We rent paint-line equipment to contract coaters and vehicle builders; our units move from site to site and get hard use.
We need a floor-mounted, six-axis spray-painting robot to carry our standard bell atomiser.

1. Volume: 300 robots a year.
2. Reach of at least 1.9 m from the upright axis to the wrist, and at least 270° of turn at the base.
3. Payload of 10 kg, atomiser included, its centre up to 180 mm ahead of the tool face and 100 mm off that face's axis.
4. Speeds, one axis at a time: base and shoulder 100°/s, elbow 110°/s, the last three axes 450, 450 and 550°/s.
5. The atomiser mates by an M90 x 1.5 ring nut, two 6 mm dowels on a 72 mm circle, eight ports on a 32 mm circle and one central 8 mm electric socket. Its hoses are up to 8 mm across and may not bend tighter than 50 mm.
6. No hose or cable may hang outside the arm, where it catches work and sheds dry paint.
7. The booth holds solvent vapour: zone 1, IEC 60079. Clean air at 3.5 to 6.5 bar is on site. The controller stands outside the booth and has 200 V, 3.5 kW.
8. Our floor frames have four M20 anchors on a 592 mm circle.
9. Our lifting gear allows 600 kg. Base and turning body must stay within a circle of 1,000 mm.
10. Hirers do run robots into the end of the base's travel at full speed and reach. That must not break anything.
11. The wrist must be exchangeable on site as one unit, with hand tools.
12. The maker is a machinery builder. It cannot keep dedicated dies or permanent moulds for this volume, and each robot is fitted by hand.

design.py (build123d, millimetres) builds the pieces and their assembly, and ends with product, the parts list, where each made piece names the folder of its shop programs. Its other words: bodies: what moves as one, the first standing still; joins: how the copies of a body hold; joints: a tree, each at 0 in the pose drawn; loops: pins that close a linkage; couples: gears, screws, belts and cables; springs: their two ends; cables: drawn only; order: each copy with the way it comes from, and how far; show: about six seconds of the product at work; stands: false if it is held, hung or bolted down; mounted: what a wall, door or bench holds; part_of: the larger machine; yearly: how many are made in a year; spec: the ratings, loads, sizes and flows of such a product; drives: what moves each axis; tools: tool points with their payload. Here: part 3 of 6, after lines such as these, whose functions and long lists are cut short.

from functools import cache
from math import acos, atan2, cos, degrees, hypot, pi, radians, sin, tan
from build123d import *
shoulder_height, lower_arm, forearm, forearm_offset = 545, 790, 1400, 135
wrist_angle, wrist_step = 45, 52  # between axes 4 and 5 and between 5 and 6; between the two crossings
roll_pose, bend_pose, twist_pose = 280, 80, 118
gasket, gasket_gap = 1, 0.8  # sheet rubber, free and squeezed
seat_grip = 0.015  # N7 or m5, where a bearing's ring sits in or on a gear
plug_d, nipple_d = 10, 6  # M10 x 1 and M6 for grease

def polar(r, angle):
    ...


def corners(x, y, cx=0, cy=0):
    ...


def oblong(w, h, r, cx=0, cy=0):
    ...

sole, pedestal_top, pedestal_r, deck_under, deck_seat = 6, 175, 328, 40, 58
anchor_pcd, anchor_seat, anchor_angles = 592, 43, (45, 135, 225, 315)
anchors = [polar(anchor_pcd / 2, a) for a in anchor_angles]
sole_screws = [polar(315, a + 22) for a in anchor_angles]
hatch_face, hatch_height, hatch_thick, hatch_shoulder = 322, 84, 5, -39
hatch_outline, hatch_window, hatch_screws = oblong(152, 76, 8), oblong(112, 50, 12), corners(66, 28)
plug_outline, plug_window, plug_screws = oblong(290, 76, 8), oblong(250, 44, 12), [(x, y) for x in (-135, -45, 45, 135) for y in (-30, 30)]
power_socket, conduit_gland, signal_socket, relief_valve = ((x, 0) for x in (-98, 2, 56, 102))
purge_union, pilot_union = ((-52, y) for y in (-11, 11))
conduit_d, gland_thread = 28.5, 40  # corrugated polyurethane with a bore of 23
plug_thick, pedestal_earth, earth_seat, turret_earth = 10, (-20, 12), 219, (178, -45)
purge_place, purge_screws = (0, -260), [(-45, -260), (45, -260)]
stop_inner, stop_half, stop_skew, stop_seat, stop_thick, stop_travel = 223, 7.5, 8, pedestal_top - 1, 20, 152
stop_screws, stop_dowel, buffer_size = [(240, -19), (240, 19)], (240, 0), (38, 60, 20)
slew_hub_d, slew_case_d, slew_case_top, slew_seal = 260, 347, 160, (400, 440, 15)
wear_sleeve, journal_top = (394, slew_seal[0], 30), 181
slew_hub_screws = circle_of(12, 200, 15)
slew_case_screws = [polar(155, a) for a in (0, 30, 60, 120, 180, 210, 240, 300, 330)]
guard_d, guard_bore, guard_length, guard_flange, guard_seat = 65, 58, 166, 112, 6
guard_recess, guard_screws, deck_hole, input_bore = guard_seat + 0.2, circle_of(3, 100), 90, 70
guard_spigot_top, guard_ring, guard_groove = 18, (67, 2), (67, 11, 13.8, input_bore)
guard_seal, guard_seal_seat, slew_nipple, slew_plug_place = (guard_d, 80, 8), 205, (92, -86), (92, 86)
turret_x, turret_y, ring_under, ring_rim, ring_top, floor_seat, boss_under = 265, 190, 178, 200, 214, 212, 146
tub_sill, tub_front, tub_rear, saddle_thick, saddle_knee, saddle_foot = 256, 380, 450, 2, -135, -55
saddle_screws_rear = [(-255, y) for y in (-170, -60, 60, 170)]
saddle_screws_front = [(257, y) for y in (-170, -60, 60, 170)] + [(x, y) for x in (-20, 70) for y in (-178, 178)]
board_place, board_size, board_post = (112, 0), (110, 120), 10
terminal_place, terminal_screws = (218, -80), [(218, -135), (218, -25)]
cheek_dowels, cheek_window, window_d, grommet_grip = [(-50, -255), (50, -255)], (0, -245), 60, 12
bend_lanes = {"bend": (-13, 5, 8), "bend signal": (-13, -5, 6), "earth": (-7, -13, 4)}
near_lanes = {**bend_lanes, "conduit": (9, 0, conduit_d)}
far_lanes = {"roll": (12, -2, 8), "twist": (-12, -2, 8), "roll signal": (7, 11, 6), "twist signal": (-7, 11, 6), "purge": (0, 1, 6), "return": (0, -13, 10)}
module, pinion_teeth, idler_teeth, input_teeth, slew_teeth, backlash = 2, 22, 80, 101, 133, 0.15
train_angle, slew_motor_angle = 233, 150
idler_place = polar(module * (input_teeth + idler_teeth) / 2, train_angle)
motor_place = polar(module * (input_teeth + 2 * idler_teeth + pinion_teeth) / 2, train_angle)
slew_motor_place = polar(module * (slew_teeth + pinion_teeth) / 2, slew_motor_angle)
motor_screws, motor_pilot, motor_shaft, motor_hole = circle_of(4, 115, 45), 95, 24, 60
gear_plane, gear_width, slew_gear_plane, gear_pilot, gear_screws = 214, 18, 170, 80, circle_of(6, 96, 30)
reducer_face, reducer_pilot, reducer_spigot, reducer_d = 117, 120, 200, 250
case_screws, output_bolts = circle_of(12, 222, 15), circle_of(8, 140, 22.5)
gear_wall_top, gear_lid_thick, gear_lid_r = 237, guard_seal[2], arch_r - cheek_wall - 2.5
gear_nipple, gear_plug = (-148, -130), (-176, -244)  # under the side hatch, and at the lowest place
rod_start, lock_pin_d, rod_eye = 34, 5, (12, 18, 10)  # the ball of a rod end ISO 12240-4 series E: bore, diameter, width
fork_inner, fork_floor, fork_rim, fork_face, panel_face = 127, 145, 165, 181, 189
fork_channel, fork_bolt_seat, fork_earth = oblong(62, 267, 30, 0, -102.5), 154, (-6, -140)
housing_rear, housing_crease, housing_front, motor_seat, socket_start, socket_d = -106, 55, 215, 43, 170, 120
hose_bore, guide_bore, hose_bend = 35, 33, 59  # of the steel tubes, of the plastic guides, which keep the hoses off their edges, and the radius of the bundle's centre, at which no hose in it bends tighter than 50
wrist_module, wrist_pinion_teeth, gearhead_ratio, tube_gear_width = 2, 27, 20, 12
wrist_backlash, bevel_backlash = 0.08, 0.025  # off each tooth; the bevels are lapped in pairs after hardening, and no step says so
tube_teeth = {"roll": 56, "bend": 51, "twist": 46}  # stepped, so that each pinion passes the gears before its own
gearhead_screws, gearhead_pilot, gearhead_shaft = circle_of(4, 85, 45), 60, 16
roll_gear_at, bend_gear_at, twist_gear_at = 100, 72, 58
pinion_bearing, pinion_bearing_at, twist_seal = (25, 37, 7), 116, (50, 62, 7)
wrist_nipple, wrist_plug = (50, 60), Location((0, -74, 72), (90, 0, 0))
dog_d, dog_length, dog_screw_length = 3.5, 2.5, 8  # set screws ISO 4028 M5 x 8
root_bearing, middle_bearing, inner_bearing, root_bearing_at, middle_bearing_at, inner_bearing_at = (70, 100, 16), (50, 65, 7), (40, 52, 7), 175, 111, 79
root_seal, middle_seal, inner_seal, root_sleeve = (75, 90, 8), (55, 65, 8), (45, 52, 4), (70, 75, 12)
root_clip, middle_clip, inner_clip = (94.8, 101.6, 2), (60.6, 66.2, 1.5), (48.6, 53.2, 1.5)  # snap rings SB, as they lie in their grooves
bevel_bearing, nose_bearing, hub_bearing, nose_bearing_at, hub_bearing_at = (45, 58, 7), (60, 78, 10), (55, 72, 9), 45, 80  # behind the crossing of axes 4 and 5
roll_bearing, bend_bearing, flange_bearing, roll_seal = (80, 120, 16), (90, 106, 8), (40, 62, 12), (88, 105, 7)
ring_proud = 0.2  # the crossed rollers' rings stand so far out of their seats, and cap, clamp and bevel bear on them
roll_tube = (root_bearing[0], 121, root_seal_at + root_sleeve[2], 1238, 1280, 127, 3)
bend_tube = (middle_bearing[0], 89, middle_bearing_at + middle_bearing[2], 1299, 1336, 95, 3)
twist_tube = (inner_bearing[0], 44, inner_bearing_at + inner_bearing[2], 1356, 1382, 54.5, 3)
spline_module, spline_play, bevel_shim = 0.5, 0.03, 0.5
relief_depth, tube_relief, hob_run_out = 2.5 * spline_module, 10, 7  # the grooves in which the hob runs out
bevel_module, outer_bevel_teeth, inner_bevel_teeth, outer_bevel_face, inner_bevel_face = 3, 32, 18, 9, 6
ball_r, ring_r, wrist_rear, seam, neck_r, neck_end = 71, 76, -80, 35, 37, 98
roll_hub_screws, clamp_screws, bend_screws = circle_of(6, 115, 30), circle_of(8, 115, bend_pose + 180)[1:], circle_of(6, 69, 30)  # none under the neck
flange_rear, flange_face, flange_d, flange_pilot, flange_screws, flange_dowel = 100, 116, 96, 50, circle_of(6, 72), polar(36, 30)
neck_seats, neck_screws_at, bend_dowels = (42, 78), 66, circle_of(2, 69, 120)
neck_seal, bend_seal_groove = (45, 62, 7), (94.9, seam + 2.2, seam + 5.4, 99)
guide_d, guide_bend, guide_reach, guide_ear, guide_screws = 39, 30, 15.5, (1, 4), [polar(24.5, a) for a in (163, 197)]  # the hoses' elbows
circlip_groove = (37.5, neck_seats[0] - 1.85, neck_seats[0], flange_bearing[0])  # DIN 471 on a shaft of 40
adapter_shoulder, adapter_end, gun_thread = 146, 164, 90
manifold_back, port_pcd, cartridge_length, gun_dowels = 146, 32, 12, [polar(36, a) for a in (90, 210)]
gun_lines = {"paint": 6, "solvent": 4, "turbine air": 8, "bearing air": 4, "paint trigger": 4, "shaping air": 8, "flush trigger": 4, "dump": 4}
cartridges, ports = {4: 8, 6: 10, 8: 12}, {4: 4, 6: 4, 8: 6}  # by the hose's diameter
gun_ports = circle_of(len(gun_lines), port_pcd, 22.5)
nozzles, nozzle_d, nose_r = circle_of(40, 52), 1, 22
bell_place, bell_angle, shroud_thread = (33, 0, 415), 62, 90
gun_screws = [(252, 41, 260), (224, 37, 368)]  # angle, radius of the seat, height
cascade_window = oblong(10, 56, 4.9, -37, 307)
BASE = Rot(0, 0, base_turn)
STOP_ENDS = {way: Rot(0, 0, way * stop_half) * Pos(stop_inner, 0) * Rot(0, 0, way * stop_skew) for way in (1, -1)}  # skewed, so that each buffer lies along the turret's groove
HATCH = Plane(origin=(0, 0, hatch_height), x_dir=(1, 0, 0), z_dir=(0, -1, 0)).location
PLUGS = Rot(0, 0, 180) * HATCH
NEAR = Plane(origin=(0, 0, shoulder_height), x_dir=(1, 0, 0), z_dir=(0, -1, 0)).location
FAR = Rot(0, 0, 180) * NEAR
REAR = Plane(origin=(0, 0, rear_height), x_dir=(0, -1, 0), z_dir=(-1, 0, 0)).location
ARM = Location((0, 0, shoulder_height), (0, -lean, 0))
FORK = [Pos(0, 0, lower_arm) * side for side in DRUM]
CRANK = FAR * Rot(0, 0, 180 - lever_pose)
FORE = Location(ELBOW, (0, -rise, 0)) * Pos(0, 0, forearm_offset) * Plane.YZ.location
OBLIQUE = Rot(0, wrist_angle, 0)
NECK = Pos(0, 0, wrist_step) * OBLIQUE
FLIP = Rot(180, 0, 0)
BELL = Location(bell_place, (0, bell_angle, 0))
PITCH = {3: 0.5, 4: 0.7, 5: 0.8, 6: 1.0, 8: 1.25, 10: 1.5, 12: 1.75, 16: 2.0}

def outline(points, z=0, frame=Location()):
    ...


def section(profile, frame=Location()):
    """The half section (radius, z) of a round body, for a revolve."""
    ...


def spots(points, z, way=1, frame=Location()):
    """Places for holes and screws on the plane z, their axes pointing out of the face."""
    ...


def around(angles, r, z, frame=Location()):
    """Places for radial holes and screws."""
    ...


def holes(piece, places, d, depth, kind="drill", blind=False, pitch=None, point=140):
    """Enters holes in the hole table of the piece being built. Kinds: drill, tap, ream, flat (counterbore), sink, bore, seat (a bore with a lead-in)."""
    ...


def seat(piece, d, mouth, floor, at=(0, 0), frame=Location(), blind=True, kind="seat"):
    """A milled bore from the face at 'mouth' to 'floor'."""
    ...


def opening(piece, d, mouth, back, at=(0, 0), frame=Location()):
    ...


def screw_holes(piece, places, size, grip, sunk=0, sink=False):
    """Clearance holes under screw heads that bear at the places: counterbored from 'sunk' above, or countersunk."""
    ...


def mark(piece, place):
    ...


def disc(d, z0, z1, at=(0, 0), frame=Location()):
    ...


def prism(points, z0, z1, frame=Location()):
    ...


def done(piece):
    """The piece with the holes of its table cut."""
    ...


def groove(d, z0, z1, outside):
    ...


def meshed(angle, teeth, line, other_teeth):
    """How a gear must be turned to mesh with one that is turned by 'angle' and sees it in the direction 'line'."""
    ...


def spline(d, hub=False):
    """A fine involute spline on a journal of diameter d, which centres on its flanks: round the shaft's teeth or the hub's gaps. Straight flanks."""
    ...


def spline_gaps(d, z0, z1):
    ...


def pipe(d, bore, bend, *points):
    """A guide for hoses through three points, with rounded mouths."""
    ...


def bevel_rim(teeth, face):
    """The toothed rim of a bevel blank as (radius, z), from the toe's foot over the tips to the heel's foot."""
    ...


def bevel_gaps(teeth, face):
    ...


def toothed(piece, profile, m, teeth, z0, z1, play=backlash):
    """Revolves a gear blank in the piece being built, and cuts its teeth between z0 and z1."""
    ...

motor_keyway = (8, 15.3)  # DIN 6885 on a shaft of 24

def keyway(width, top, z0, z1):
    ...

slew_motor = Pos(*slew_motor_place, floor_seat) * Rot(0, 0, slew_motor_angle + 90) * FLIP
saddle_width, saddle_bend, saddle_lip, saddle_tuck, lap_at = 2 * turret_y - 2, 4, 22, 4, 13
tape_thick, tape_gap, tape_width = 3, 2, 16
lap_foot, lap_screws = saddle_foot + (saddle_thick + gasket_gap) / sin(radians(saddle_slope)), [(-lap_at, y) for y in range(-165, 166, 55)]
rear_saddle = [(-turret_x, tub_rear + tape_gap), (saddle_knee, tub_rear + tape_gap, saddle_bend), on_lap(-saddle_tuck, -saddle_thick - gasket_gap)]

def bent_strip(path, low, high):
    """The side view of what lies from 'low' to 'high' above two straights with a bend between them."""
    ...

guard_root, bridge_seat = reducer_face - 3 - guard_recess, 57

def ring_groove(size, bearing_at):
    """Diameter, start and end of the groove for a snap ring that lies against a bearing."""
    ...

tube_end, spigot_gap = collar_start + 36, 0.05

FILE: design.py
# ================================================================ drive tubes and their gears
def drive_tube(tube):
    """Drawn tube, 1 mm over its ground journals. Its splined front end slides in the wrist; its gear is bonded on, and clocked and locked by the dog point of a set screw."""
    d, rear, rear_shoulder, front_shoulder, front, station, wall = tube
    with BuildPart() as p:
        revolve(section([(d / 2 + 0.5 - wall, rear), (d / 2, rear), (d / 2, rear_shoulder), (d / 2 + 0.5, rear_shoulder), (d / 2 + 0.5, front_shoulder),
                         *((d / 2 - relief_depth, front_shoulder + z, relief_depth) for z in (0, tube_relief)), (d / 2, front_shoulder + tube_relief), (d / 2, front), (d / 2 + 0.5 - wall, front)]), Axis.Z)
        add(spline_gaps(d, front_shoulder + tube_relief / 2, front), mode=Mode.SUBTRACT)
        holes(p, around([0], d / 2, station), dog_d, wall, "ream")
    return done(p)


@cache
def make_roll_tube():
    return drive_tube(roll_tube)


@cache
def make_bend_tube():
    return drive_tube(bend_tube)


@cache
def make_twist_tube():
    return drive_tube(twist_tube)


tips, slip = {name: wrist_module * (teeth + 2) / 2 for name, teeth in tube_teeth.items()}, 0.015
roll_gear_seat, bend_gear_seat = middle_bearing[1] - seat_grip, inner_bearing[1] - seat_grip
# Each tube is located at the root alone: the splines at the wrist let the aluminium forearm grow over the steel
roll_gear_floor, bend_gear_floor, roll_gear_lip, bend_gear_lip = bend_tube[2], twist_tube[2], roll_tube[1] - 0.5, bend_tube[1] - 0.5
roll_gear_groove, bend_gear_groove = ring_groove(middle_clip, middle_bearing_at), ring_groove(inner_clip, inner_bearing_at)
roll_gear_profile = [(roll_gear_seat / 2, 100, -0.5), (tips["roll"], 100), (tips["roll"], 112), (42, 112, 1), (42, 134, -0.5), (38, 134, 1), (38, root_bearing_at, -0.5),
                     (35 + slip, root_bearing_at, -0.5), (35 + slip, roll_gear_lip), (30, roll_gear_lip), (30, roll_gear_floor), (roll_gear_seat / 2, roll_gear_floor)]
bend_gear_profile = [(bend_gear_seat / 2, 72, -0.5), (tips["bend"], 72), (tips["bend"], 84), (32, 84, 1), (32, 99, -0.5), (middle_seal[0] / 2, 99, 0.5), (middle_seal[0] / 2, middle_bearing_at, -0.8),
                     (25 + slip, middle_bearing_at, -0.5), (25 + slip, bend_gear_lip), (24, bend_gear_lip), (24, bend_gear_floor), (bend_gear_seat / 2, bend_gear_floor)]
twist_gear_profile = [(20 + slip, twist_tube[1], -0.5), (twist_seal[0] / 2, twist_tube[1], -1.5), (twist_seal[0] / 2, 58, 0.5), (tips["twist"], 58), (tips["twist"], 70), (inner_seal[0] / 2, 70, 0.5),
                      (inner_seal[0] / 2, inner_bearing_at, -0.8), (20 + slip, inner_bearing_at, -0.5)]


def tube_gear(profile, teeth, at, tube, *grooves):
    with BuildPart() as p:
        toothed(p, profile, wrist_module, teeth, at, at + tube_gear_width, wrist_backlash)
        for size in grooves:
            add(disc(*size), mode=Mode.SUBTRACT)
        holes(p, around([0], tube[0] / 2 + 7.5, tube[5]), 5, 8.5, "tap")
    return done(p)


@cache
def make_roll_gear():
    return tube_gear(roll_gear_profile, tube_teeth["roll"], roll_gear_at, roll_tube, roll_gear_groove)


@cache
def make_bend_gear():
    return tube_gear(bend_gear_profile, tube_teeth["bend"], bend_gear_at, bend_tube, bend_gear_groove)


@cache
def make_twist_gear():
    return tube_gear(twist_gear_profile, tube_teeth["twist"], twist_gear_at, twist_tube)


gearhead_keyway, wrist_pinion_width, wrist_pinion_hub = (5, 10.3), 14, 15  # DIN 6885 on a shaft of 16


def wrist_pinion_profile(hub, journal=0):
    """'journal' is the length of a seat for a bearing beyond the teeth."""
    tip, end = wrist_module * (wrist_pinion_teeth + 2) / 2, hub + wrist_pinion_width
    shoulder = pinion_bearing_at - pinion_seat
    beyond = [(14, end), (14, shoulder), (pinion_bearing[0] / 2, shoulder), (pinion_bearing[0] / 2, shoulder + journal, -0.5)] * bool(journal)
    return [(gearhead_shaft / 2, 0, -0.5), (wrist_pinion_hub, 0, -0.5), (wrist_pinion_hub, hub, 1), (tip, hub), (tip, end), *beyond, (gearhead_shaft / 2, shoulder + journal if journal else end, -0.5)]


def wrist_pinion(hub, journal=0):
    with BuildPart() as p:
        toothed(p, wrist_pinion_profile(hub, journal), wrist_module, wrist_pinion_teeth, hub, hub + wrist_pinion_width, wrist_backlash)
        add(keyway(*gearhead_keyway, -1, 70), mode=Mode.SUBTRACT)
        holes(p, around([90], wrist_pinion_hub, 7), 5, 8, "tap")
    return done(p)


short_hub, long_hub, pinion_seat = 14, 42, 57


@cache
def make_wrist_pinion():
    return wrist_pinion(short_hub)


@cache
def make_roll_pinion():
    return wrist_pinion(long_hub, pinion_bearing[2])


# ================================================================ wrist: z from where axes 4 and 5 cross
roll_hub_rear, roll_spline_end, roll_spline_r, nose_seat = -150, roll_tube[4] - forearm, roll_tube[0] / 2 - 1, nose_bearing[1] - 2 * seat_grip
roll_hub_profile = [(roll_spline_r, roll_hub_rear, -1), (40, roll_hub_rear, -1), (40, -100), (44, -100, -0.5), (44, -90, 1), (64, -90, -1), (64, wrist_rear, -0.5), (50 - spigot_gap, wrist_rear),
                    (50 - spigot_gap, wrist_rear + 3, -0.5), (43, wrist_rear + 3, 1), (43, -nose_bearing_at, -0.5), (nose_seat / 2, -nose_bearing_at, -0.5),
                    (nose_seat / 2, -nose_bearing_at - nose_bearing[2]), (hub_bearing[1] / 2, -nose_bearing_at - nose_bearing[2], -0.5), (hub_bearing[1] / 2, roll_spline_end),
                    (roll_spline_r, roll_spline_end)]
lock_ring_at = -122
lock_ring_profile = [(40, -128, -0.5), (48, -128, -1), (48, -116, -1), (40, -116, -0.5)]


@cache
def make_roll_hub():
    """Splined for the outer tube; it carries the roll housing, and in its nose the bevels of the other two."""
    with BuildPart() as p:
        revolve(section(roll_hub_profile), Axis.Z)
        add(prism(spline(roll_tube[0], True), roll_hub_rear, roll_spline_end), mode=Mode.SUBTRACT)
        screw_holes(p, spots(roll_hub_screws, -85, -1), 5, 5, 5)
    return done(p)


def on_ball(z, r):
    return (r * r - z * z) ** 0.5, z


roll_housing_outside = [(66, wrist_rear, -1), (66, -72, 2), (72, -63, 5), (66, -54, 2), (75.5, -42, 5), (69, -30, 2), (ring_r + 1.5, -17, 5), (ball_r, -5, 2),
                        (*on_ball(8, ring_r + 1.5), 5), (*on_ball(19, ball_r), 2), (*on_ball(32, ring_r + 1.5), 5), (*on_ball(40, ball_r), 2),
                        (*on_ball(52, ring_r + 0.5), 5), (*on_ball(56, ball_r), 2), (*on_ball(66, ball_r), 0), (0, 66)]
roll_housing_profile = [(50, wrist_rear, -0.5), *roll_housing_outside, (0, 4.55), (12.5, 0), (50, 0)]
bend_seat, bend_shoulder, ball_plug_at = seam - bend_bearing[2], 95, -42
slant_face, bend_spigot_end = seam - ring_proud, bend_seat + ring_proud


@cache
def make_roll_housing():
    """A ring-stepped ball, cut on the slant for axis 5."""
    with BuildPart() as p:
        revolve(section(roll_housing_profile), Axis.Z)
        split(bisect_by=Plane(OBLIQUE).offset(slant_face), keep=Keep.BOTTOM)
        seat(p, bend_bearing[1], slant_face, bend_seat, frame=OBLIQUE)
        seat(p, 101, bend_seat, guide_ear[0], frame=OBLIQUE, kind="bore")
        opening(p, guide_d + 2, guide_ear[0], -21, frame=OBLIQUE)  # round the hoses' elbow
        holes(p, spots(guide_screws, guide_ear[0], 1, OBLIQUE), 3, 9, "tap", True)
        holes(p, spots(roll_hub_screws, wrist_rear, -1), 5, 10, "tap", True)
        holes(p, spots(clamp_screws, slant_face, 1, OBLIQUE), 3, 9, "tap", True)
        holes(p, around([90], 76, ball_plug_at), nipple_d, 27, "tap")  # for a grease nipple, and plugged flush
        mark(p, around([90], 66, wrist_rear + 4)[0])
    return done(p)


clamp_thick, clamp_bore = 7, bend_seal_groove[3] + 0.6
bend_clamp_profile = [(clamp_bore / 2, 0, -0.3), (62, 0), (62, clamp_thick, -0.5), (clamp_bore / 2, clamp_thick, -1)]


@cache
def make_bend_clamp():
    """Holds the bend bearing's outer ring; the seal of axis 5 runs in its bore."""
    with BuildPart() as p:
        revolve(section(bend_clamp_profile), Axis.Z)
        screw_holes(p, spots(clamp_screws, clamp_thick), 3, clamp_thick, sink=True)
        mark(p, spots([polar(53, bend_pose + 180 - 22.5)], clamp_thick)[0])
    return done(p)


@cache
def make_hose_elbow():
    """Stands still between the bevels at each crossing of the wrist, and keeps the hoses from teeth and grease."""
    with BuildPart() as p:
        extrude(outline(oblong(20, 26, 3, -guide_d / 2), guide_ear[0]), guide_ear[1] - guide_ear[0])
        add(disc(bevel_bearing[1] - 0.6, 0, 10), mode=Mode.INTERSECT)
        add(disc(guide_d - 2.5, 0, 10, (1.2, 0)), mode=Mode.SUBTRACT)
        add(pipe(guide_d, guide_bore, guide_bend, (0, 0, guide_reach), (0, 0, 0), (OBLIQUE.inverse() * Pos(0, 0, -guide_reach)).position))
        screw_holes(p, spots(guide_screws, guide_ear[1]), 3, guide_ear[1] - guide_ear[0])
    return done(p)


bevel_web, bevel_boss_r, bevel_spacer, bevel_seat = 16, 32, 9, bevel_bearing[1] - seat_grip  # a shim behind each driving bevel, and behind the flange's, sets the backlash
rear_bevel_bearing_at = bevel_web + bevel_bearing[2] + bevel_spacer
tube_bevel_floor, tube_bevel_end, tube_bevel_spline = rear_bevel_bearing_at + bevel_bearing[2] + bevel_shim, hub_bearing_at + hub_bearing[2], forearm - bend_tube[4]
outer_rim = bevel_rim(outer_bevel_teeth, outer_bevel_face)
outer_web = outer_rim[0][1]
outer_front = [(bevel_seat / 2, bevel_web, -0.5), (bevel_boss_r, bevel_web), (bevel_boss_r, outer_web), *outer_rim, (outer_rim[3][0], bend_seat)]
tube_bevel_profile = [*outer_front, (33, bend_seat, 2), (33, nose_bearing_at - bevel_shim, -0.5), (nose_bearing[0] / 2, nose_bearing_at - bevel_shim), (nose_bearing[0] / 2, hub_bearing_at, -0.5),
                      (hub_bearing[0] / 2, hub_bearing_at), (hub_bearing[0] / 2, tube_bevel_end, -0.5), (bend_tube[0] / 2 - 1, tube_bevel_end, -1), (bend_tube[0] / 2 - 1, tube_bevel_spline),
                      (26.5, tube_bevel_spline), (26.5, tube_bevel_floor), (bevel_seat / 2, tube_bevel_floor)]
# The idler's meshes lie 32 apart and its bearings 13: each takes 2.0 kN at the rated 20 N m and 3.6 kN at the peak, and is rated 6.6 kN, or 6.1 standing
idler_bearings_at = bevel_web, wrist_step - bevel_web - bevel_bearing[2]
bend_bevel_profile = [*outer_front, (bevel_bearing[1] / 2 - 0.02, bend_seat), (bevel_bearing[1] / 2 - 0.02, idler_bearings_at[1], -0.3), (26.5, idler_bearings_at[1]),
                      (26.5, bevel_web + bevel_bearing[2]), (bevel_seat / 2, bevel_web + bevel_bearing[2])]
inner_rim, bevel_journal = bevel_rim(inner_bevel_teeth, inner_bevel_face), bevel_bearing[0] + seat_grip
inner_spline_r, inner_spline_end, inner_pilot, inner_bevel_end, idler_bevel_end = twist_tube[0] / 2 - 1, 31, twist_tube[0] + 2 * slip, circlip_groove[2] - 1.75 - bevel_shim, wrist_step / 2 - 0.2
inner_front = [(inner_spline_r, bevel_web), (inner_rim[0][0], bevel_web), *inner_rim, (25, bevel_web), (bevel_journal / 2, bevel_web)]
inner_bevel_profile = [*inner_front, (bevel_journal / 2, inner_bevel_end, -0.5), (inner_pilot / 2, inner_bevel_end, -0.5), (inner_pilot / 2, inner_spline_end + 1), (inner_spline_r, inner_spline_end)]
idler_bevel_profile = [*inner_front, (bevel_journal / 2, idler_bevel_end, -0.5), (inner_spline_r, idler_bevel_end, -0.5)]


def bevel_gear(profile, teeth, face, splined=0):
    """'splined' is the journal that its hub slides on; without one it is screwed and dowelled by its web."""
    with BuildPart() as p:
        revolve(section(profile), Axis.Z)
        add(bevel_gaps(teeth, face), mode=Mode.SUBTRACT)
        if splined:
            add(prism(spline(splined, True), 0, 100), mode=Mode.SUBTRACT)
        else:
            screw_holes(p, spots(bend_screws, outer_web + 4, -1), 4, bend_seat - outer_web - 4, outer_web + 4 - bevel_web)
            holes(p, spots(bend_dowels, outer_web, -1), 4, bend_seat - outer_web, "ream")
    return done(p)


@cache
def make_tube_bevel():
    """In the roll hub, driven by the middle tube."""
    return bevel_gear(tube_bevel_profile, outer_bevel_teeth, outer_bevel_face, bend_tube[0])


@cache
def make_bend_bevel():
    """Under the bend housing."""
    return bevel_gear(bend_bevel_profile, outer_bevel_teeth, outer_bevel_face)


@cache
def make_inner_bevel():
    """One is driven by the innermost tube, and one is bonded on the tool flange's spline."""
    return bevel_gear(inner_bevel_profile, inner_bevel_teeth, inner_bevel_face, twist_tube[0])


@cache
def make_idler_bevel():
    """Two, bonded back to back on the idler sleeve, lead the twist through the bend housing."""
    return bevel_gear(idler_bevel_profile, inner_bevel_teeth, inner_bevel_face, twist_tube[0])


bevel_spacer_profile = [(26.5, 0, -0.3), (bevel_seat / 2 - 0.05, 0, -0.3), (bevel_seat / 2 - 0.05, bevel_spacer, -0.3), (26.5, bevel_spacer, -0.3)]


@cache
def make_bevel_spacer():
    """Between the outer rings of the two bearings in the tube bevel."""
    with BuildPart() as p:
        revolve(section(bevel_spacer_profile), Axis.Z)
    return done(p)


shaft_start = bevel_web + 1
idler_sleeve_profile = [(hose_bore / 2, shaft_start, -0.5), (twist_tube[0] / 2, shaft_start, -0.5), (twist_tube[0] / 2, wrist_step - shaft_start, -0.5), (hose_bore / 2, wrist_step - shaft_start, -0.5)]


@cache
def make_idler_sleeve():
    with BuildPart() as p:
        revolve(section(idler_sleeve_profile), Axis.Z)
        add(spline_gaps(twist_tube[0], 0, wrist_step), mode=Mode.SUBTRACT)
    return done(p)

def bend_housing_skin(stock=0, lean_in=0):
    with BuildPart() as p:
        revolve(section([(0, bend_seat - stock - lean_in * 45), (45 + stock, bend_seat - stock), (45 + stock, seam - stock), (49.5 + stock, seam - stock + lean_in * 5),
                         (49.5 + stock, 43), (49.5, 46), (49.5, 50, 10),
                         (41, 66, 20), (24, 84, 20), (0, 88)]), Axis.Z)
        revolve(section([(0, 0), (neck_r, 4), (neck_r, neck_end + stock), (0, neck_end + stock + lean_in * neck_r)], NECK), Axis(Plane(NECK).origin, Plane(NECK).z_dir))
        add(disc(200, 0, bend_seat - stock - lean_in * 45), mode=Mode.SUBTRACT)
    return p.part


def bend_housing_room():
    with BuildPart() as p:
        revolve(section([(0, -20), (26.5, -20), (26.5, wrist_step - 3.5, 2), (21, wrist_step - 3.5), (21, wrist_step + 22, 20), (0, wrist_step + 22)]), Axis.Z)
        add(disc(58, 3, neck_end + 45, frame=NECK))
    return p.part


@cache
def make_bend_housing():
    """The cap on axis 5 with the neck for axis 6."""
    with BuildPart() as p:
        add(bend_housing_skin())
        split(bisect_by=Plane.XY.offset(bend_spigot_end))
        add(bend_housing_room(), mode=Mode.SUBTRACT)
        add(groove(bend_shoulder, seam, seam + 1, 100), mode=Mode.SUBTRACT)  # clear of the bearing's outer ring
        add(groove(*bend_seal_groove), mode=Mode.SUBTRACT)
        mark(p, around([180], 49.5, seam + 11)[0])
        mark(p, around([90], neck_r, neck_end - 10, NECK)[0])
        seat(p, flange_bearing[1], neck_end, neck_seats[0], frame=NECK)
        seat(p, bevel_bearing[1], bend_spigot_end, wrist_step - guide_ear[0])
        holes(p, spots(guide_screws, wrist_step - guide_ear[0], -1), 3, 9, "tap", True)
        holes(p, spots(bend_dowels, bend_spigot_end, -1), 4, 8, "ream", True)
        holes(p, spots(bend_screws, bend_spigot_end, -1), 4, 10, "tap", True)
        holes(p, around((90, 270), neck_r, neck_screws_at, NECK), 5, 7, "tap")
    return done(p)


neck_spacer_profile = [(26, neck_seats[0] + flange_bearing[2], -0.5), (30.97, neck_seats[0] + flange_bearing[2], -0.5), (30.97, neck_seats[1], -0.5), (26, neck_seats[1], -0.5)]


@cache
def make_neck_spacer():
    """Between the flange bearings' outer rings; two set screws hold it in the neck."""
    with BuildPart() as p:
        revolve(section(neck_spacer_profile), Axis.Z)
        holes(p, around((90, 270), 31, neck_screws_at), 5.1, 2, "flat")
    return done(p)


flange_spline = flange_bearing[0], shaft_start, inner_spline_end - 3.5
flange_relief = flange_bearing[0] - 2 * relief_depth, flange_spline[2], flange_spline[2] + hob_run_out, flange_bearing[0]
tool_flange_profile = [(hose_bore / 2, shaft_start, -0.5), (flange_bearing[0] / 2, shaft_start, -0.5), (flange_bearing[0] / 2, neck_seats[1] + flange_bearing[2]),
                       (neck_seal[0] / 2, neck_seats[1] + flange_bearing[2], -0.5), (neck_seal[0] / 2, flange_rear, 1), (flange_d / 2, flange_rear, -1), (flange_d / 2, flange_face, -1),
                       (flange_pilot / 2, flange_face, -0.5), (flange_pilot / 2, flange_face - 5), (hose_bore / 2, flange_face - 5, 3)]


@cache
def make_tool_flange():
    """Hollow, with a pilot of 50 H7, six M6 threads and a dowel hole."""
    with BuildPart() as p:
        revolve(section(tool_flange_profile), Axis.Z)
        add([groove(*circlip_groove), groove(*flange_relief)], mode=Mode.SUBTRACT)
        add(spline_gaps(*flange_spline), mode=Mode.SUBTRACT)
        holes(p, spots(flange_screws, flange_face), 6, flange_face - flange_rear, "tap")
        holes(p, spots([flange_dowel], flange_face), 6, 10, "ream", True)
        mark(p, around([330], flange_d / 2, flange_rear + 5)[0])
    return done(p)


gun_adapter_profile = [(23, flange_face - 4, -0.5), (flange_pilot / 2 - 0.02, flange_face - 4, -0.5), (flange_pilot / 2 - 0.02, flange_face), (flange_d / 2, flange_face, -1),
                       (flange_d / 2, 128, -1), (46, 128), (46, adapter_shoulder, -0.5), (gun_thread / 2, adapter_shoulder), (gun_thread / 2, adapter_end, -1.5), (0, adapter_end),
                       (0, manifold_back + 4.55), (12.5, manifold_back), (23, manifold_back)]
thread_relief, port_seal_depth = (gun_thread - 2.3, adapter_shoulder, adapter_shoulder + 3.5, gun_thread), 1.15


def ports_of(*hoses):
    return [port for port, d in zip(gun_ports, gun_lines.values()) if d in hoses]


@cache
def make_gun_adapter():
    """The atomiser's manifold plate: M90 x 1.5 for its ring nut, two dowels, eight sealed ports, the cascade's socket, and a vent at which a leak shows."""
    with BuildPart() as p:
        revolve(section(gun_adapter_profile), Axis.Z)
        add(groove(*thread_relief), mode=Mode.SUBTRACT)
        screw_holes(p, spots(flange_screws, flange_face + 20), 6, 20, adapter_end - flange_face - 20)
        holes(p, spots([flange_dowel], flange_face, -1), 6, 8, "ream", True)
        holes(p, spots(gun_dowels, adapter_end), 6, 8, "ream", True)
        for hose, port in ports.items():
            holes(p, spots(ports_of(hose), manifold_back, -1), cartridges[hose], cartridge_length + 1, "ream", True)
            holes(p, spots(ports_of(hose), adapter_end), port + 4, port_seal_depth, "flat")
            holes(p, spots(ports_of(hose), adapter_end), port, adapter_end - manifold_back - cartridge_length)
        holes(p, spots([(0, 0)], adapter_end), 8, adapter_end - manifold_back - 2, "ream")
        holes(p, around([330], 46, 137), 4, 24)
    return done(p)


shroud_front, shroud_wall = 152, 6
shroud_profile = [(shroud_thread / 2, 0, -1), (58, 0, -1), (58, 10, -2), (53, 12, 2), (52, 80, 120), (40, 128, 60), (29, shroud_front, 2), (nose_r + 0.1, shroud_front, -0.3),
                  (nose_r + 0.1, shroud_front - shroud_wall, -1), (28, shroud_front - shroud_wall), (37, 126), (44, 96), (44, 22), (shroud_thread / 2, 20)]


@cache
def make_bell_shroud():
    """M90 x 1.5 on the atomiser's head, and sealed on its nose: 300 l/min of shaping air leave the ring of nozzles behind the bell's edge at 160 m/s."""
    with BuildPart() as p:
        revolve(section(shroud_profile), Axis.Z)
        holes(p, spots(nozzles, shroud_front), nozzle_d, shroud_wall)
    return done(p)


@cache
def make_lock_ring():
    """M80 x 2 on the roll hub, against the bearing's inner ring, and locked by a set screw."""
    with BuildPart() as p:
        revolve(section(lock_ring_profile), Axis.Z)
        holes(p, around((0, 180), 48, lock_ring_at), 5, 4, "flat")
        holes(p, around([90], 48, lock_ring_at), 4, 9, "tap")
    return done(p)


# ================================================================ bought parts, to their catalogue sizes
def turned(profile):
    with BuildPart() as p:
        revolve(section(profile), Axis.Z)
    return done(p)


def ring(d, outside, width, z=0):
    return turned([(d / 2, z), (outside / 2, z), (outside / 2, z + width), (d / 2, z + width)])


def hexagon(flats, z0, z1):
    return prism([polar(flats / 3 ** 0.5, 60 * k) for k in range(6)], z0, z1)


@cache
def screw(name):
    """An ISO screw; its origin is where the head bears."""
    standard, size = name.split()
    d, length = (int(v) for v in size[1:].split("x"))
    r, key = d / 2, {3: 2.5, 4: 3, 5: 4, 6: 5, 8: 6, 10: 8, 12: 10, 20: 17}[d]
    cap = {3: 5.5, 4: 7, 5: 8.5, 6: 10, 8: 13, 10: 16, 12: 18, 20: 30}[d] / 2
    head, top, key = {"ISO4762": ([(r, 0), (cap, 0), (cap, d, -0.1 * d), (0, d)], d, key),
                      "ISO7380": ([(r, 0), (0.95 * d, 0), (0.95 * d, 0.08 * d), (0.8 * d, 0.3 * d), (0.38 * d, 0.55 * d), (0, 0.55 * d)], 0.55 * d, 0.6 * d),
                      "ISO10642": ([(r, -0.62 * d), (1.12 * d, 0), (0, 0)], 0, 0.6 * d),
                      "ISO4026": ([(r, 0), (0, 0)], 0, 0.5 * d),
                      "ISO4017": ([(r, 0), (0, 0)], 0, 0)}[standard]
    with BuildPart() as p:
        revolve(section([(0, -length), (r, -length, -min(0.12 * d, 0.6)), *head]), Axis.Z)
        if key:
            add(hexagon(key, top - 0.45 * d, top), mode=Mode.SUBTRACT)
        else:
            add(hexagon({5: 8, 20: 30}[d], 0, {5: 3.5, 20: 12.5}[d]))
    return done(p)


@cache
def dowel(d, length):
    return turned([(0, 0), (d / 2, 0, -0.1 * d), (d / 2, length, -0.1 * d), (0, length)])


def race(d, outside, width, play):
    r = d / 2 + 0.21 * (outside - d) + play
    z0, z1, rib = width / 3 - play, 2 * width / 3 + play, r + 0.12 * (outside - d)
    return [(r, 0), (r, z0), (rib, z0), (rib, z1), (r, z1), (r, width)]


@cache
def inner_ring(d, outside, width):
    return turned([(d / 2, 0), *race(d, outside, width, 0), (d / 2, width)])


@cache
def outer_ring(d, outside, width):
    return turned([(outside / 2, 0), *race(d, outside, width, 0.05), (outside / 2, width)])


@cache
def plain_ring(d, outside, width):
    return ring(d, outside, width)


@cache
def lip_seal(d, outside, width):
    t = min(2, (outside - d) / 7.5)
    return turned([(d / 2 + 1.5 * t, 0), (outside / 2, 0), (outside / 2, width), (outside / 2 - t, width), (outside / 2 - t, t), (d / 2 + 2 * t, t), (d / 2 + t, width - t / 2), (d / 2, width - t)])


@cache
def snap_ring(d, outside, width):
    with BuildPart() as p:
        add(ring(d, outside, width, -width))
        add(prism(corners(10, 3, d / 2), -width, 0), mode=Mode.SUBTRACT)
    return done(p)


@cache
def make_lock_nut():
    with BuildPart() as p:
        add(hexagon(18, 0, 6))
        add(disc(12, 0, 6), mode=Mode.SUBTRACT)
    return done(p)


input_d, input_flange, input_collar = 84, 108, 92


def input_race(start):
    return [(input_d / 2 + 0.05, start + 10.1), (input_collar / 2 + 0.05, start + 10.1), (input_collar / 2 + 0.05, start - 0.1), (input_bore / 2, start - 0.1)]


def input_shaft(start, face):
    """A reducer's hollow input shaft, with a flange and a pilot for its gear."""
    with BuildPart() as p:
        revolve(section([(input_bore / 2, start), (input_collar / 2, start), (input_collar / 2, start + 10), (input_d / 2, start + 10), (input_d / 2, face - 12), (input_flange / 2, face - 12), (input_flange / 2, face), (gear_pilot / 2 - 0.01, face),
                         (gear_pilot / 2 - 0.01, face + 8, -0.5), (input_bore / 2, face + 8)]), Axis.Z)
        holes(p, spots(gear_screws, face), 6, 12, "tap")
    return done(p)


@cache
def make_slew_reducer_hub():
    with BuildPart() as p:
        revolve(section([(input_bore / 2, deck_seat, -1), (slew_hub_d / 2, deck_seat, -1), (slew_hub_d / 2, 100), (139.95, 100), (139.95, 120), (slew_hub_d / 2, 120), (slew_hub_d / 2, 152.9),
                         (input_d / 2 + 0.05, 152.9), *input_race(90)]), Axis.Z)
        holes(p, spots(slew_hub_screws, deck_seat, -1), 12, 24, "tap", True)
    return done(p)


@cache
def make_slew_reducer_case():
    with BuildPart() as p:
        revolve(section([(slew_hub_d / 2 + 0.05, 70), (150, 70, -1), (150, 132), (slew_case_d / 2, 132, -1), (slew_case_d / 2, slew_case_top, -1), (slew_hub_d / 2 + 0.05, slew_case_top),
                         (slew_hub_d / 2 + 0.05, 120.05), (140, 120.05), (140, 99.95), (slew_hub_d / 2 + 0.05, 99.95)]), Axis.Z)
        holes(p, spots(slew_case_screws, slew_case_top), 12, 22, "tap", True)
    return done(p)


@cache
def make_slew_reducer_input():
    return input_shaft(90, slew_gear_plane)


bolt_seat = turret_y - 12


@cache
def make_reducer_output():
    with BuildPart() as p:
        revolve(section([(input_bore / 2, reducer_face - 3, -1), (reducer_pilot / 2, reducer_face - 3, -0.5), (reducer_pilot / 2, reducer_face), (86, reducer_face, -0.5), (86, 140), (92, 140), (92, 160), (86, 160),
                         (86, turret_y), (input_d / 2 + 0.05, turret_y), *input_race(135)]), Axis.Z)
        screw_holes(p, spots(output_bolts, bolt_seat), 12, bolt_seat - reducer_face, 12)
    return done(p)


@cache
def make_reducer_case():
    with BuildPart() as p:
        revolve(section([(86.05, reducer_face + 4), (reducer_spigot / 2, reducer_face + 4, -1), (reducer_spigot / 2, 164), (reducer_d / 2, 164, -2), (reducer_d / 2, turret_y),
                         (reducer_spigot / 2, turret_y), (reducer_spigot / 2, turret_y + 7, -1), (86.05, turret_y + 7), (86.05, 160.05), (92.05, 160.05), (92.05, 139.95), (86.05, 139.95)]), Axis.Z)
        holes(p, spots(case_screws, turret_y), 8, 18, "tap", True)
    return done(p)


@cache
def make_reducer_input():
    return input_shaft(135, gear_plane)


motor_length, brake_length, encoder_length = 150, 35, 20
motor_plugs = [(-18, 61, -125), (18, 61, -125)]  # power, then brake and encoder; the leads leave toward the motor's rear


@cache
def make_motor_stator():
    with BuildPart() as p:
        add(prism(oblong(100, 100, -8), -14, 0))
        add(prism(oblong(100, 100, -28), -motor_length, -14))
        add(disc(motor_pilot - 0.02, 0, 3))
        add([prism(corners(11, 12, x, y), z, z + 28) for x, y, z in motor_plugs])
        add([disc(56, -135, -25), disc(motor_shaft + 0.1, -motor_length, 3)], mode=Mode.SUBTRACT)
        screw_holes(p, spots(motor_screws, -14, -1), 6, 14)
    return done(p)


@cache
def make_motor_rotor():
    with BuildPart() as p:
        revolve(section([(0, -198), (motor_shaft / 2, -198), (motor_shaft / 2, -134.9), (27.5, -134.9), (27.5, -25.1), (motor_shaft / 2, -25.1), (motor_shaft / 2, 45, -1), (0, 45)]), Axis.Z)
        add(keyway(motor_keyway[0] - 0.02, 15, 14, 43))
    return done(p)


@cache
def make_motor_brake():
    return ring(motor_shaft + 0.1, 92, brake_length, -motor_length - brake_length)


@cache
def make_motor_encoder():
    top = -motor_length - brake_length
    return turned([(0, top - encoder_length), (35, top - encoder_length, -3), (35, top), (13, top), (13, top - 15), (0, top - 15)])


@cache
def make_gearhead_case():
    with BuildPart() as p:
        add(prism(oblong(70, 70, 3), -10, 0))
        add([disc(66, -70, -10), disc(gearhead_pilot - 0.02, 0, 3)])
        add([disc(50, -60, -12), disc(gearhead_shaft + 0.1, -70, 3)], mode=Mode.SUBTRACT)
        screw_holes(p, spots(gearhead_screws, -10, -1), 5, 10)
    return done(p)


@cache
def make_gearhead_shaft():
    with BuildPart() as p:
        revolve(section([(0, -59.9), (24.9, -59.9), (24.9, -12.1), (gearhead_shaft / 2, -12.1), (gearhead_shaft / 2, 42, -0.5), (0, 42)]), Axis.Z)
        add(keyway(gearhead_keyway[0] - 0.02, 10, 15, 40))
    return done(p)


@cache
def make_wrist_stator():
    with BuildPart() as p:
        add(prism(oblong(60, 60, -11), -160, -70))
        add(prism(corners(9, 9, 0, 38), -112, -90))
        add([disc(30, -150, -80), disc(14.1, -160, -70)], mode=Mode.SUBTRACT)
    return done(p)


@cache
def make_wrist_rotor():
    return turned([(0, -198), (7, -198), (7, -149.9), (14.6, -149.9), (14.6, -80.1), (7, -80.1), (7, -60.2), (0, -60.2)])


@cache
def make_wrist_brake():
    return ring(14.1, 54, 28, -188)


@cache
def make_wrist_encoder():
    return turned([(0, -205), (21, -205, -2), (21, -188), (8, -188), (8, -200), (0, -200)])


@cache
def make_rod_end_ball():
    bore, d, width = rod_eye
    with BuildPart() as p:
        add(Solid.make_sphere(d / 2) & disc(d + 1, -width / 2, width / 2))
        add(disc(bore, -width, width), mode=Mode.SUBTRACT)
    return done(p)


@cache
def make_rod_end():
    """z along the shank, the eye about x."""
    with BuildPart() as p:
        add([disc(34, -4, 4, frame=Rot(0, 90, 0)), disc(12, 15, 54)])
        add(Solid.make_sphere(rod_eye[1] / 2 + 0.03), mode=Mode.SUBTRACT)
    return done(p)


@cache
def make_anchor_bolt():
    # drawn down to the floor: the end that lies in the booth's foundation is left off
    return screw(f"ISO4017 M20x{anchor_seat + 3}")


@cache
def make_stop_buffer():
    with BuildPart() as p:
        Box(*buffer_size, align=(Align.CENTER, Align.CENTER, Align.MIN))
    return done(p)


@cache
def o_ring(d, cord):
    with BuildPart() as p:
        Torus((d + cord) / 2, cord / 2)
    return done(p)


@cache
def make_grease_nipple():
    with BuildPart() as p:
        add([disc(nipple_d, -5.5, 0), hexagon(7, 0, 3)])
        revolve(section([(0, 3), (2.6, 3), (2.2, 6), (3.25, 7.5, 1.5), (2, 10), (0, 10)]), Axis.Z)
    return done(p)


@cache
def make_grease_plug():
    with BuildPart() as p:
        add([disc(plug_d, -8, 0), disc(14, 0, 3)])
        add(hexagon(5, -2, 3), mode=Mode.SUBTRACT)
    return done(p)


gland_length = 34


@cache
def make_conduit_gland():
    with BuildPart() as p:
        add([disc(gland_thread, -plug_thick - 3, 0), hexagon(46, 0, 7), hexagon(41, 14, 24)])
        revolve(section([(0, 7), (19, 7), (19, gland_length, 3), (0, gland_length)]), Axis.Z)
        add(disc(conduit_d + 0.1, -20, gland_length), mode=Mode.SUBTRACT)
    return done(p)


def socket(thread, body, length):
    return turned([(0, -plug_thick - 3), (thread / 2, -plug_thick - 3), (thread / 2, 0), (body / 2, 0), (body / 2, 5), (body / 2 - 2, 5), (body / 2 - 2, length, -1),
                   (body / 2 - 4, length), (body / 2 - 4, 8), (0, 8)])


@cache
def make_power_socket():
    return socket(36, 46, 28)


@cache
def make_signal_socket():
    return socket(20, 27, 22)


@cache
def make_hose_union():
    with BuildPart() as p:
        add([hexagon(15, 0, 6), disc(10, -plug_thick - 3, 0), disc(12, 6, 20)])
        add(disc(4, -20, 20), mode=Mode.SUBTRACT)
    return done(p)


@cache
def make_relief_valve():
    with BuildPart() as p:
        add([hexagon(24, 0, 8), disc(20, -plug_thick - 3, 0), disc(24, 8, 40)])
        add(ring(8.5, 12, 16).moved(around([0], 10, 28)[0]))  # the switches' own socket, outside the purged room
        add(disc(10, -20, 40), mode=Mode.SUBTRACT)
    return done(p)


@cache
def make_blanking_plug():
    return turned([(0, 0), (7.8, 0, -1), (7.8, 8), (0, 8)])


def grommet(lanes):
    """Slit to each hole, so that a line goes in sideways; squeezed in its bore, it grips and seals them."""
    r, top = window_d / 2 + 0.3, grommet_grip
    with BuildPart() as p:
        revolve(section([(0, -3), (r, -3), (r + 2, -1), (r + 2, 0), (r, 0), (r, top), (r + 4, top), (r + 4, top + 2.5, 1), (0, top + 2.5)]), Axis.Z)
        add([disc(d, -4, top + 4, (x, y)) for x, y, d in lanes.values()], mode=Mode.SUBTRACT)
    return done(p)


@cache
def make_right_grommet():
    return grommet(near_lanes)


@cache
def make_fork_grommet():
    return grommet(bend_lanes)


@cache
def make_left_grommet():
    return grommet(far_lanes)


def tape(body, room, screws):
    """Sponge tape along three edges of a saddle cover; it stands out at the sides, against the cheeks."""
    with BuildPart() as p:
        add(body)
        add([prism(room, 0, 500), *(disc(10.4, 0, 500, at) for at in screws)], mode=Mode.SUBTRACT)
    return done(p)


tape_half = turret_y + 0.5


@cache
def make_front_tape():
    top, start = tub_front + tape_gap, lap_foot - saddle_tuck
    return tape(prism(corners((turret_x - start) / 2, tape_half, (turret_x + start) / 2), top - tape_thick, top),
                corners(turret_x, tape_half - tape_width - 4, -tape_width), saddle_screws_front)


@cache
def make_rear_tape():
    return tape(extrude(bent_strip(rear_saddle, -tape_thick, 0), tape_half, both=True), corners(turret_x, tape_half - tape_width - 4, tape_width + 2), saddle_screws_rear)


@cache
def make_lap_nut():
    return turned([(2.5, -0.9), (3.2, -0.9), (3.2, 0), (4.35, 0), (4.35, 2), (2.5, 2)])


@cache
def dog_screw():
    shoulder = dog_length - dog_screw_length
    with BuildPart() as p:
        revolve(section([(0, -dog_screw_length), (dog_d / 2 - 0.01, -dog_screw_length, -0.2), (dog_d / 2 - 0.01, shoulder), (2.5, shoulder), (2.5, 0, -0.4), (0, 0)]), Axis.Z)
        add(hexagon(2.5, -2.5, 0), mode=Mode.SUBTRACT)
    return done(p)


@cache
def make_purge_unit():
    """A regulator, and the air-piloted valve that changes from holding to purging, on one block; nothing in it is electric."""
    with BuildPart() as p:
        add([prism(oblong(106, 36, 3), 0, 8), prism(oblong(70, 36, 2), 8, 44), disc(30, 44, 92, (-17, 0)), disc(28, 44, 58, (18, 0))])
        screw_holes(p, spots([(x, 0) for x, y in purge_screws], 8), 5, 8)
    return done(p)


strip_plugs = range(-42, 43, 12)


@cache
def make_terminal_strip():
    with BuildPart() as p:
        add(prism(oblong(36, 126, 2), 0, 4))
        add([prism(corners(20, 48), 4, 18), *(prism(corners(18, 5, 0, y), 18, 40) for y in strip_plugs)])
        screw_holes(p, spots([(0, y - terminal_place[1]) for x, y in terminal_screws], 4), 5, 4)
    return done(p)


@cache
def make_board_post():
    with BuildPart() as p:
        add([hexagon(5.5, 0, board_post), disc(3, -6, 0)])
        holes(p, spots([(0, 0)], board_post), 3, 6, "tap", True)
    return done(p)


@cache
def make_atomiser_body():
    """Valve body, head with the air turbine, and the high-voltage cascade on its back."""
    cascade = Location((-63, 0, 222), (0, 3.5, 0))
    with BuildPart() as p:
        revolve(section([(0, adapter_end), (44.5, adapter_end), (44.5, 178), (42, 182), (42, 200), (43, 202), (43, 208), (42, 210), (42, 266), (38, 274), (38, 398), (0, 398)]), Axis.Z)
        revolve(section([(0, -62), (34, -62, 12), (50, -34, 20), (54, 0), (shroud_thread / 2, 0), (shroud_thread / 2, 18), (40, 18), (40, 90), (nose_r, 130), (nose_r, 147.5),
                         (nose_r - 1.5, 147.5), (nose_r - 1.5, 150.1), (nose_r, 150.1), (nose_r, 151), (19.2, 151), (9.5, 139.5), (9.5, 130), (0, 130)], BELL), Axis(Plane(BELL).origin, Plane(BELL).z_dir))
        revolve(section([(0, 0), (25, 0, 3), (25, 50), (22, 62), (22, 216, 10), (0, 216)], cascade), Axis(Plane(cascade).origin, Plane(cascade).z_dir))
        add([prism([(-60, 226), (-30, 226), (-30, 276), (-60, 276)], -14, 14, Plane.XZ.location), prism([(-52, 338), (-20, 338), (-10, 428), (-48, 428)], -14, 14, Plane.XZ.location)])
        add(prism(cascade_window, -40, 40, Plane.XZ.location), mode=Mode.SUBTRACT)
        for hose, port in ports.items():
            holes(p, spots(ports_of(hose), adapter_end, -1), port, 20, blind=True)
        holes(p, spots(gun_dowels, adapter_end, -1), 6.03, 8, blind=True)
        for angle, r, z in gun_screws:
            holes(p, around([angle], r + 2, z), 11, 2, "flat")
            holes(p, around([angle], r, z), 5, 15, "tap", True)
    return done(p)


@cache
def make_atomiser_nut():
    return turned([(gun_thread / 2, adapter_shoulder + 1), (52, adapter_shoulder + 1, -2), (52, 184, -4), (43, 184), (43, 180.4), (45, 177.2)])


@cache
def make_bell_cup():
    return turned([(0, 130), (8, 130), (8, 140), (24, 158), (25, 164), (23.5, 164), (6, 146), (0, 146)])


# ================================================================ where every copy stands, and on which body
WHITE, DARK, STEEL, BLACK = "#f0f0ec paint", "#1c1c1e paint", "steel", "blackened steel"
A356, PLATE, TURNED, GEAR, SHAFT, IRON = "aluminium A356", "aluminium 5052-H32", "aluminium 6061-T6", "case-hardening steel 16MnCr5", "alloy steel 42CrMo4", "ductile iron"
RUBBER = "rubber NBR", "grey rubber"
PIECES, AT, BODY = {}, {}, {}
# The A356 castings come from the foundry solution-treated and aged to T6, and 42CrMo4 comes quenched and tempered; no step says so


def part(name, entry, **places):
    PIECES[name] = entry
    AT[name] = [place for group in places.values() for place in group]
    BODY[name] = [body.replace("_", " ") for body, group in places.items() for _ in group]


def made(name, material, finish, threads=(), **places):
    part(name, {"folder": name.lower().replace(" ", "_"), "material": material, "finish": finish, **({"threads": list(threads)} if threads else {})}, **places)


def bought(name, what, finish, grams, material="steel", threads=(), **places):
    part(name, {"bought": what, "finish": finish, "material": material, "grams": grams, **({"threads": list(threads)} if threads else {})}, **places)


def standard(name, what, finish=BLACK, **places):
    part(name, {"bought": what, "finish": finish}, **places)


def bearing(name, what, grams, places, inner, outer):
    """Its two rings, copy by copy on the bodies named."""
    for side, bodies, share in (("inner", inner, 0.4), ("outer", outer, 0.6)):
        PIECES[f"{name} {side}"] = {"bought": what, "finish": STEEL, "material": "bearing steel 100Cr6", "grams": round(grams * share)}
        AT[f"{name} {side}"], BODY[f"{name} {side}"] = places, bodies


def shaft_seal(name, size, grams, **places):
    bought(name, "radial shaft seal {} x {} x {} FKM".format(*size), "black rubber", grams, "rubber FKM", **places)


def clip(name, what, grams, **places):
    part(name, {"bought": what, "finish": BLACK, "material": "spring steel", "grams": grams, "flexible": True}, **places)


def thread(d, pitch, z0, z1, male=False, frame=Location()):
    return {"male": male, "d": d, "pitch": pitch, "from": list((frame * Pos(0, 0, z0)).position), "to": list((frame * Pos(0, 0, z1)).position)}


def tapped(piece):
    return [thread(h["d"], PITCH[h["d"]], 0, -h["depth"], frame=h["place"]) for h in piece.table if h["kind"] == "tap"]


def dog_screws(name, **places):
    bought(name, "set screw with dog point ISO 4028 M5 x 8, 45H", BLACK, 1, threads=[thread(5, PITCH[5], 0, dog_length - dog_screw_length, True)], **places)


def dog(tube, frame):
    """Its shoulder bears on the tube, and its point stands in the wall."""
    return around([0], tube[0] / 2 - dog_length + dog_screw_length, tube[5], frame)


def on(frames, places):
    return [frame * place for frame in frames for place in places]


def up(z):
    return Pos(0, 0, z)


# pedestal and axis 1
SLEW_INPUT = Rot(0, 0, slew_motor_angle)
SLEW_ROTOR = Pos(*slew_motor_place, floor_seat) * Rot(0, 0, meshed(slew_motor_angle, slew_teeth, slew_motor_angle, pinion_teeth)) * FLIP
PLATES = [BASE * frame * up(hatch_face + gasket_gap) for frame in (HATCH, PLUGS)]
PLUG_FACE = PLATES[1] * up(plug_thick)
EARTHS = {"base": spots([pedestal_earth], earth_seat, 1, BASE * PLUGS), "turret": spots([turret_earth], floor_seat), "lower_arm": spots([fork_earth], fork_floor, 1, ARM * FORK[0])}
made("Pedestal", IRON, DARK, base=[BASE])
made("Sole plate", "mild steel S235", DARK, base=[BASE])
standard("Sole screw", "ISO10642 M6x16", base=spots(sole_screws, 0, -1, BASE))
standard("Anchor washer", "ISO7089 M20", "zinc steel", base=spots(anchors, anchor_seat, 1, BASE))
part("Anchor bolt", {"bought": "hexagon anchor bolt M20, the part above the floor", "finish": "zinc steel", "material": "steel", "grams": 190, "hosted": True},
     base=spots(anchors, anchor_seat + 3, 1, BASE))
made("Plate gasket", *RUBBER, base=[PLATES[0] * up(-gasket_gap)])
made("Connector gasket", *RUBBER, base=[PLATES[1] * up(-gasket_gap)])
made("Pedestal hatch", PLATE, DARK, base=PLATES[:1])
made("Connector plate", PLATE, DARK, base=PLATES[1:])
standard("Plate screw", "ISO7380 M6x16", base=spots(hatch_screws, hatch_thick, 1, PLATES[0]))
standard("Connector screw", "ISO7380 M6x20", base=spots(plug_screws, 0, 1, PLUG_FACE))
bought("Power socket", "sealed circular power socket M36, keyed, 400 V, 10 poles of 40 A and 10 of 16 A", "nickel", 210, "brass", [thread(36, 1.5, 0, -13, True)],
       base=[PLUG_FACE * Pos(*power_socket)])
bought("Signal socket", "sealed circular signal socket M20, keyed, 26 poles, 30 V 4 A", "nickel", 55, "brass", [thread(20, 1.5, 0, -13, True)], base=[PLUG_FACE * Pos(*signal_socket)])
bought("Hose union", "bulkhead hose union M10x1 for 6 mm tube", "stainless steel", 22, "stainless steel 316", [thread(10, 1, 0, -13, True)],
       base=spots([purge_union, pilot_union], 0, 1, PLUG_FACE))
bought("Relief valve", "purge outlet M20: relief valve 10 mbar with spark arrester, and flow and pressure contacts Ex ia (NAMUR, 8 V) with a blue M12 socket of their own", "stainless steel", 150,
       "stainless steel 316", [thread(20, 1.5, 0, -13, True)], base=[PLUG_FACE * Pos(*relief_valve)])
bought("Conduit gland", "swivelling conduit gland M40 x 1.5 for 28.5 mm, with FKM seals", "nickel", 130, "brass", [thread(gland_thread, 1.5, 0, -13, True)], base=[PLUG_FACE * Pos(*conduit_gland)])
bought("Earth lug", "ring terminal M6, tinned", "zinc steel", 0.7, "copper", **EARTHS)
standard("Earth screw", "ISO4762 M6x10", "zinc steel", **{body: on(places, [up(1)]) for body, places in EARTHS.items()})
bought("Purge unit", "purge air regulator 0.35 to 0.65 MPa with air-piloted bypass", "#3a62a8 paint", 450, "aluminium", base=[BASE * Pos(*purge_place, sole)])
standard("Purge screw", "ISO4762 M5x14", base=spots(purge_screws, sole + 8, 1, BASE))
STOP = BASE * up(stop_seat)
made("Stop block", "structural steel S355", BLACK, base=[STOP])
standard("Stop dowel", "ISO2338 12x35", STEEL, base=[STOP * Pos(*stop_dowel, -16)])
standard("Stop screw", "ISO4762 M12x25", base=spots(stop_screws, stop_thick - 12, 1, STOP))
bought("Stop buffer", "polyurethane bar 38 x 20, 95 Shore A, cut 60 long", "black rubber", 55, "rubber PU",
       base=[STOP * end * Pos(buffer_size[0] / 2, way * buffer_size[1] / 2, 1.5) for way, end in STOP_ENDS.items()])
SLEW_REDUCER = "hollow cycloidal reducer size 200C, 35:1, 1960 N m, with main bearings"
bought("Slew reducer hub", SLEW_REDUCER, STEEL, 33000, threads=tapped(make_slew_reducer_hub()), base=[BASE])
bought("Slew reducer case", SLEW_REDUCER, BLACK, 20000, threads=tapped(make_slew_reducer_case()), turret=[Location()])
bought("Slew reducer input", SLEW_REDUCER, STEEL, 1400, threads=tapped(make_slew_reducer_input()), slew_input=[SLEW_INPUT])
standard("Slew hub screw", "ISO4762 M12x35", base=spots(slew_hub_screws, deck_under + 1, -1, BASE))
bought("Slew seal", "radial shaft seal 400 x 440 x 15 FKM", "black rubber", 420, "rubber FKM", base=[up(slew_case_top)])
GUARDS = {"base": [BASE * up(deck_seat - guard_recess)], "crank": [CRANK * up(guard_root)]}
made("Guard tube", TURNED, "aluminium", **GUARDS)
bought("Guard seal", "O-ring 67 x 2 FKM", "black rubber", 1.2, "rubber FKM", **{body: on(frames, [up(sum(guard_groove[1:3]) / 2)]) for body, frames in GUARDS.items()})
standard("Guard screw", "ISO10642 M4x14", **{body: on(frames, spots(guard_screws, guard_seat)) for body, frames in GUARDS.items()})
made("Slew gear", GEAR, STEEL, slew_input=[SLEW_INPUT * up(slew_gear_plane)])

# turret
SIDES = [NEAR, FAR]
TRAIN = [side * Rot(0, 0, train_angle) for side in SIDES]
idler_turn = meshed(train_angle, input_teeth, train_angle, idler_teeth)
IDLERS = [side * Pos(*idler_place) * Rot(0, 0, idler_turn) for side in SIDES]
MOTORS = [slew_motor, *(side * Pos(*motor_place, turret_y) * Rot(0, 0, -90) for side in SIDES)]
ROTORS = [SLEW_ROTOR, *(side * Pos(*motor_place, turret_y) * Rot(0, 0, meshed(idler_turn, idler_teeth, train_angle, pinion_teeth)) for side in SIDES)]
BOARD = REAR * Pos(*board_place, turret_x)


def by_rotor(places):
    return {body: on([rotor], places) for body, rotor in zip(("slew_rotor", "shoulder_rotor", "elbow_rotor"), ROTORS)}


made("Turret body", A356, DARK, turret=[Location()])
standard("Slew case screw", "ISO4762 M12x70", turret=spots(slew_case_screws, floor_seat))
bought("Wear sleeve", "hardened and ground seal sleeve 394 x 400 x 30", STEEL, 880, "bearing steel 100Cr6", turret=[up(journal_top - wear_sleeve[2])])
GEAR_LIDS = on(SIDES, [up(gear_wall_top + gasket_gap)])
bought("Gear room seal", "radial shaft seal 65 x 80 x 8 FKM", "black rubber", 22, "rubber FKM", turret=[up(guard_seal_seat + guard_seal[2]) * FLIP, *on(GEAR_LIDS, [up(gear_lid_thick) * FLIP])])
# Every gear room is filled to two thirds with semi-fluid grease NLGI 00, which the three reducers share; the bevels' rooms, the splines and the open bearings are packed with NLGI 2
bought("Grease nipple", "grease nipple DIN 71412 A M6", "zinc steel", 3, threads=[thread(nipple_d, 1, 0, -5.5, True)],
       turret=spots([slew_nipple], floor_seat) + on(GEAR_LIDS, spots([gear_nipple], gear_lid_thick)), forearm=spots([wrist_nipple], motor_seat + 3, -1, FORE))
bought("Grease plug", "screw plug DIN 908 M10 x 1", "zinc steel", 7, threads=[thread(plug_d, 1, 0, -8, True)],
       turret=spots([slew_plug_place], floor_seat) + on(GEAR_LIDS, spots([gear_plug], gear_lid_thick)), forearm=[FORE * wrist_plug])
MOTOR = "AC servo motor 2 kW 200 V, 6.4 N m, flange 100, with shaft seal, thermal protector, 24 V brake and absolute encoder"
bought("Motor stator", MOTOR, "black paint", 4600, turret=MOTORS)
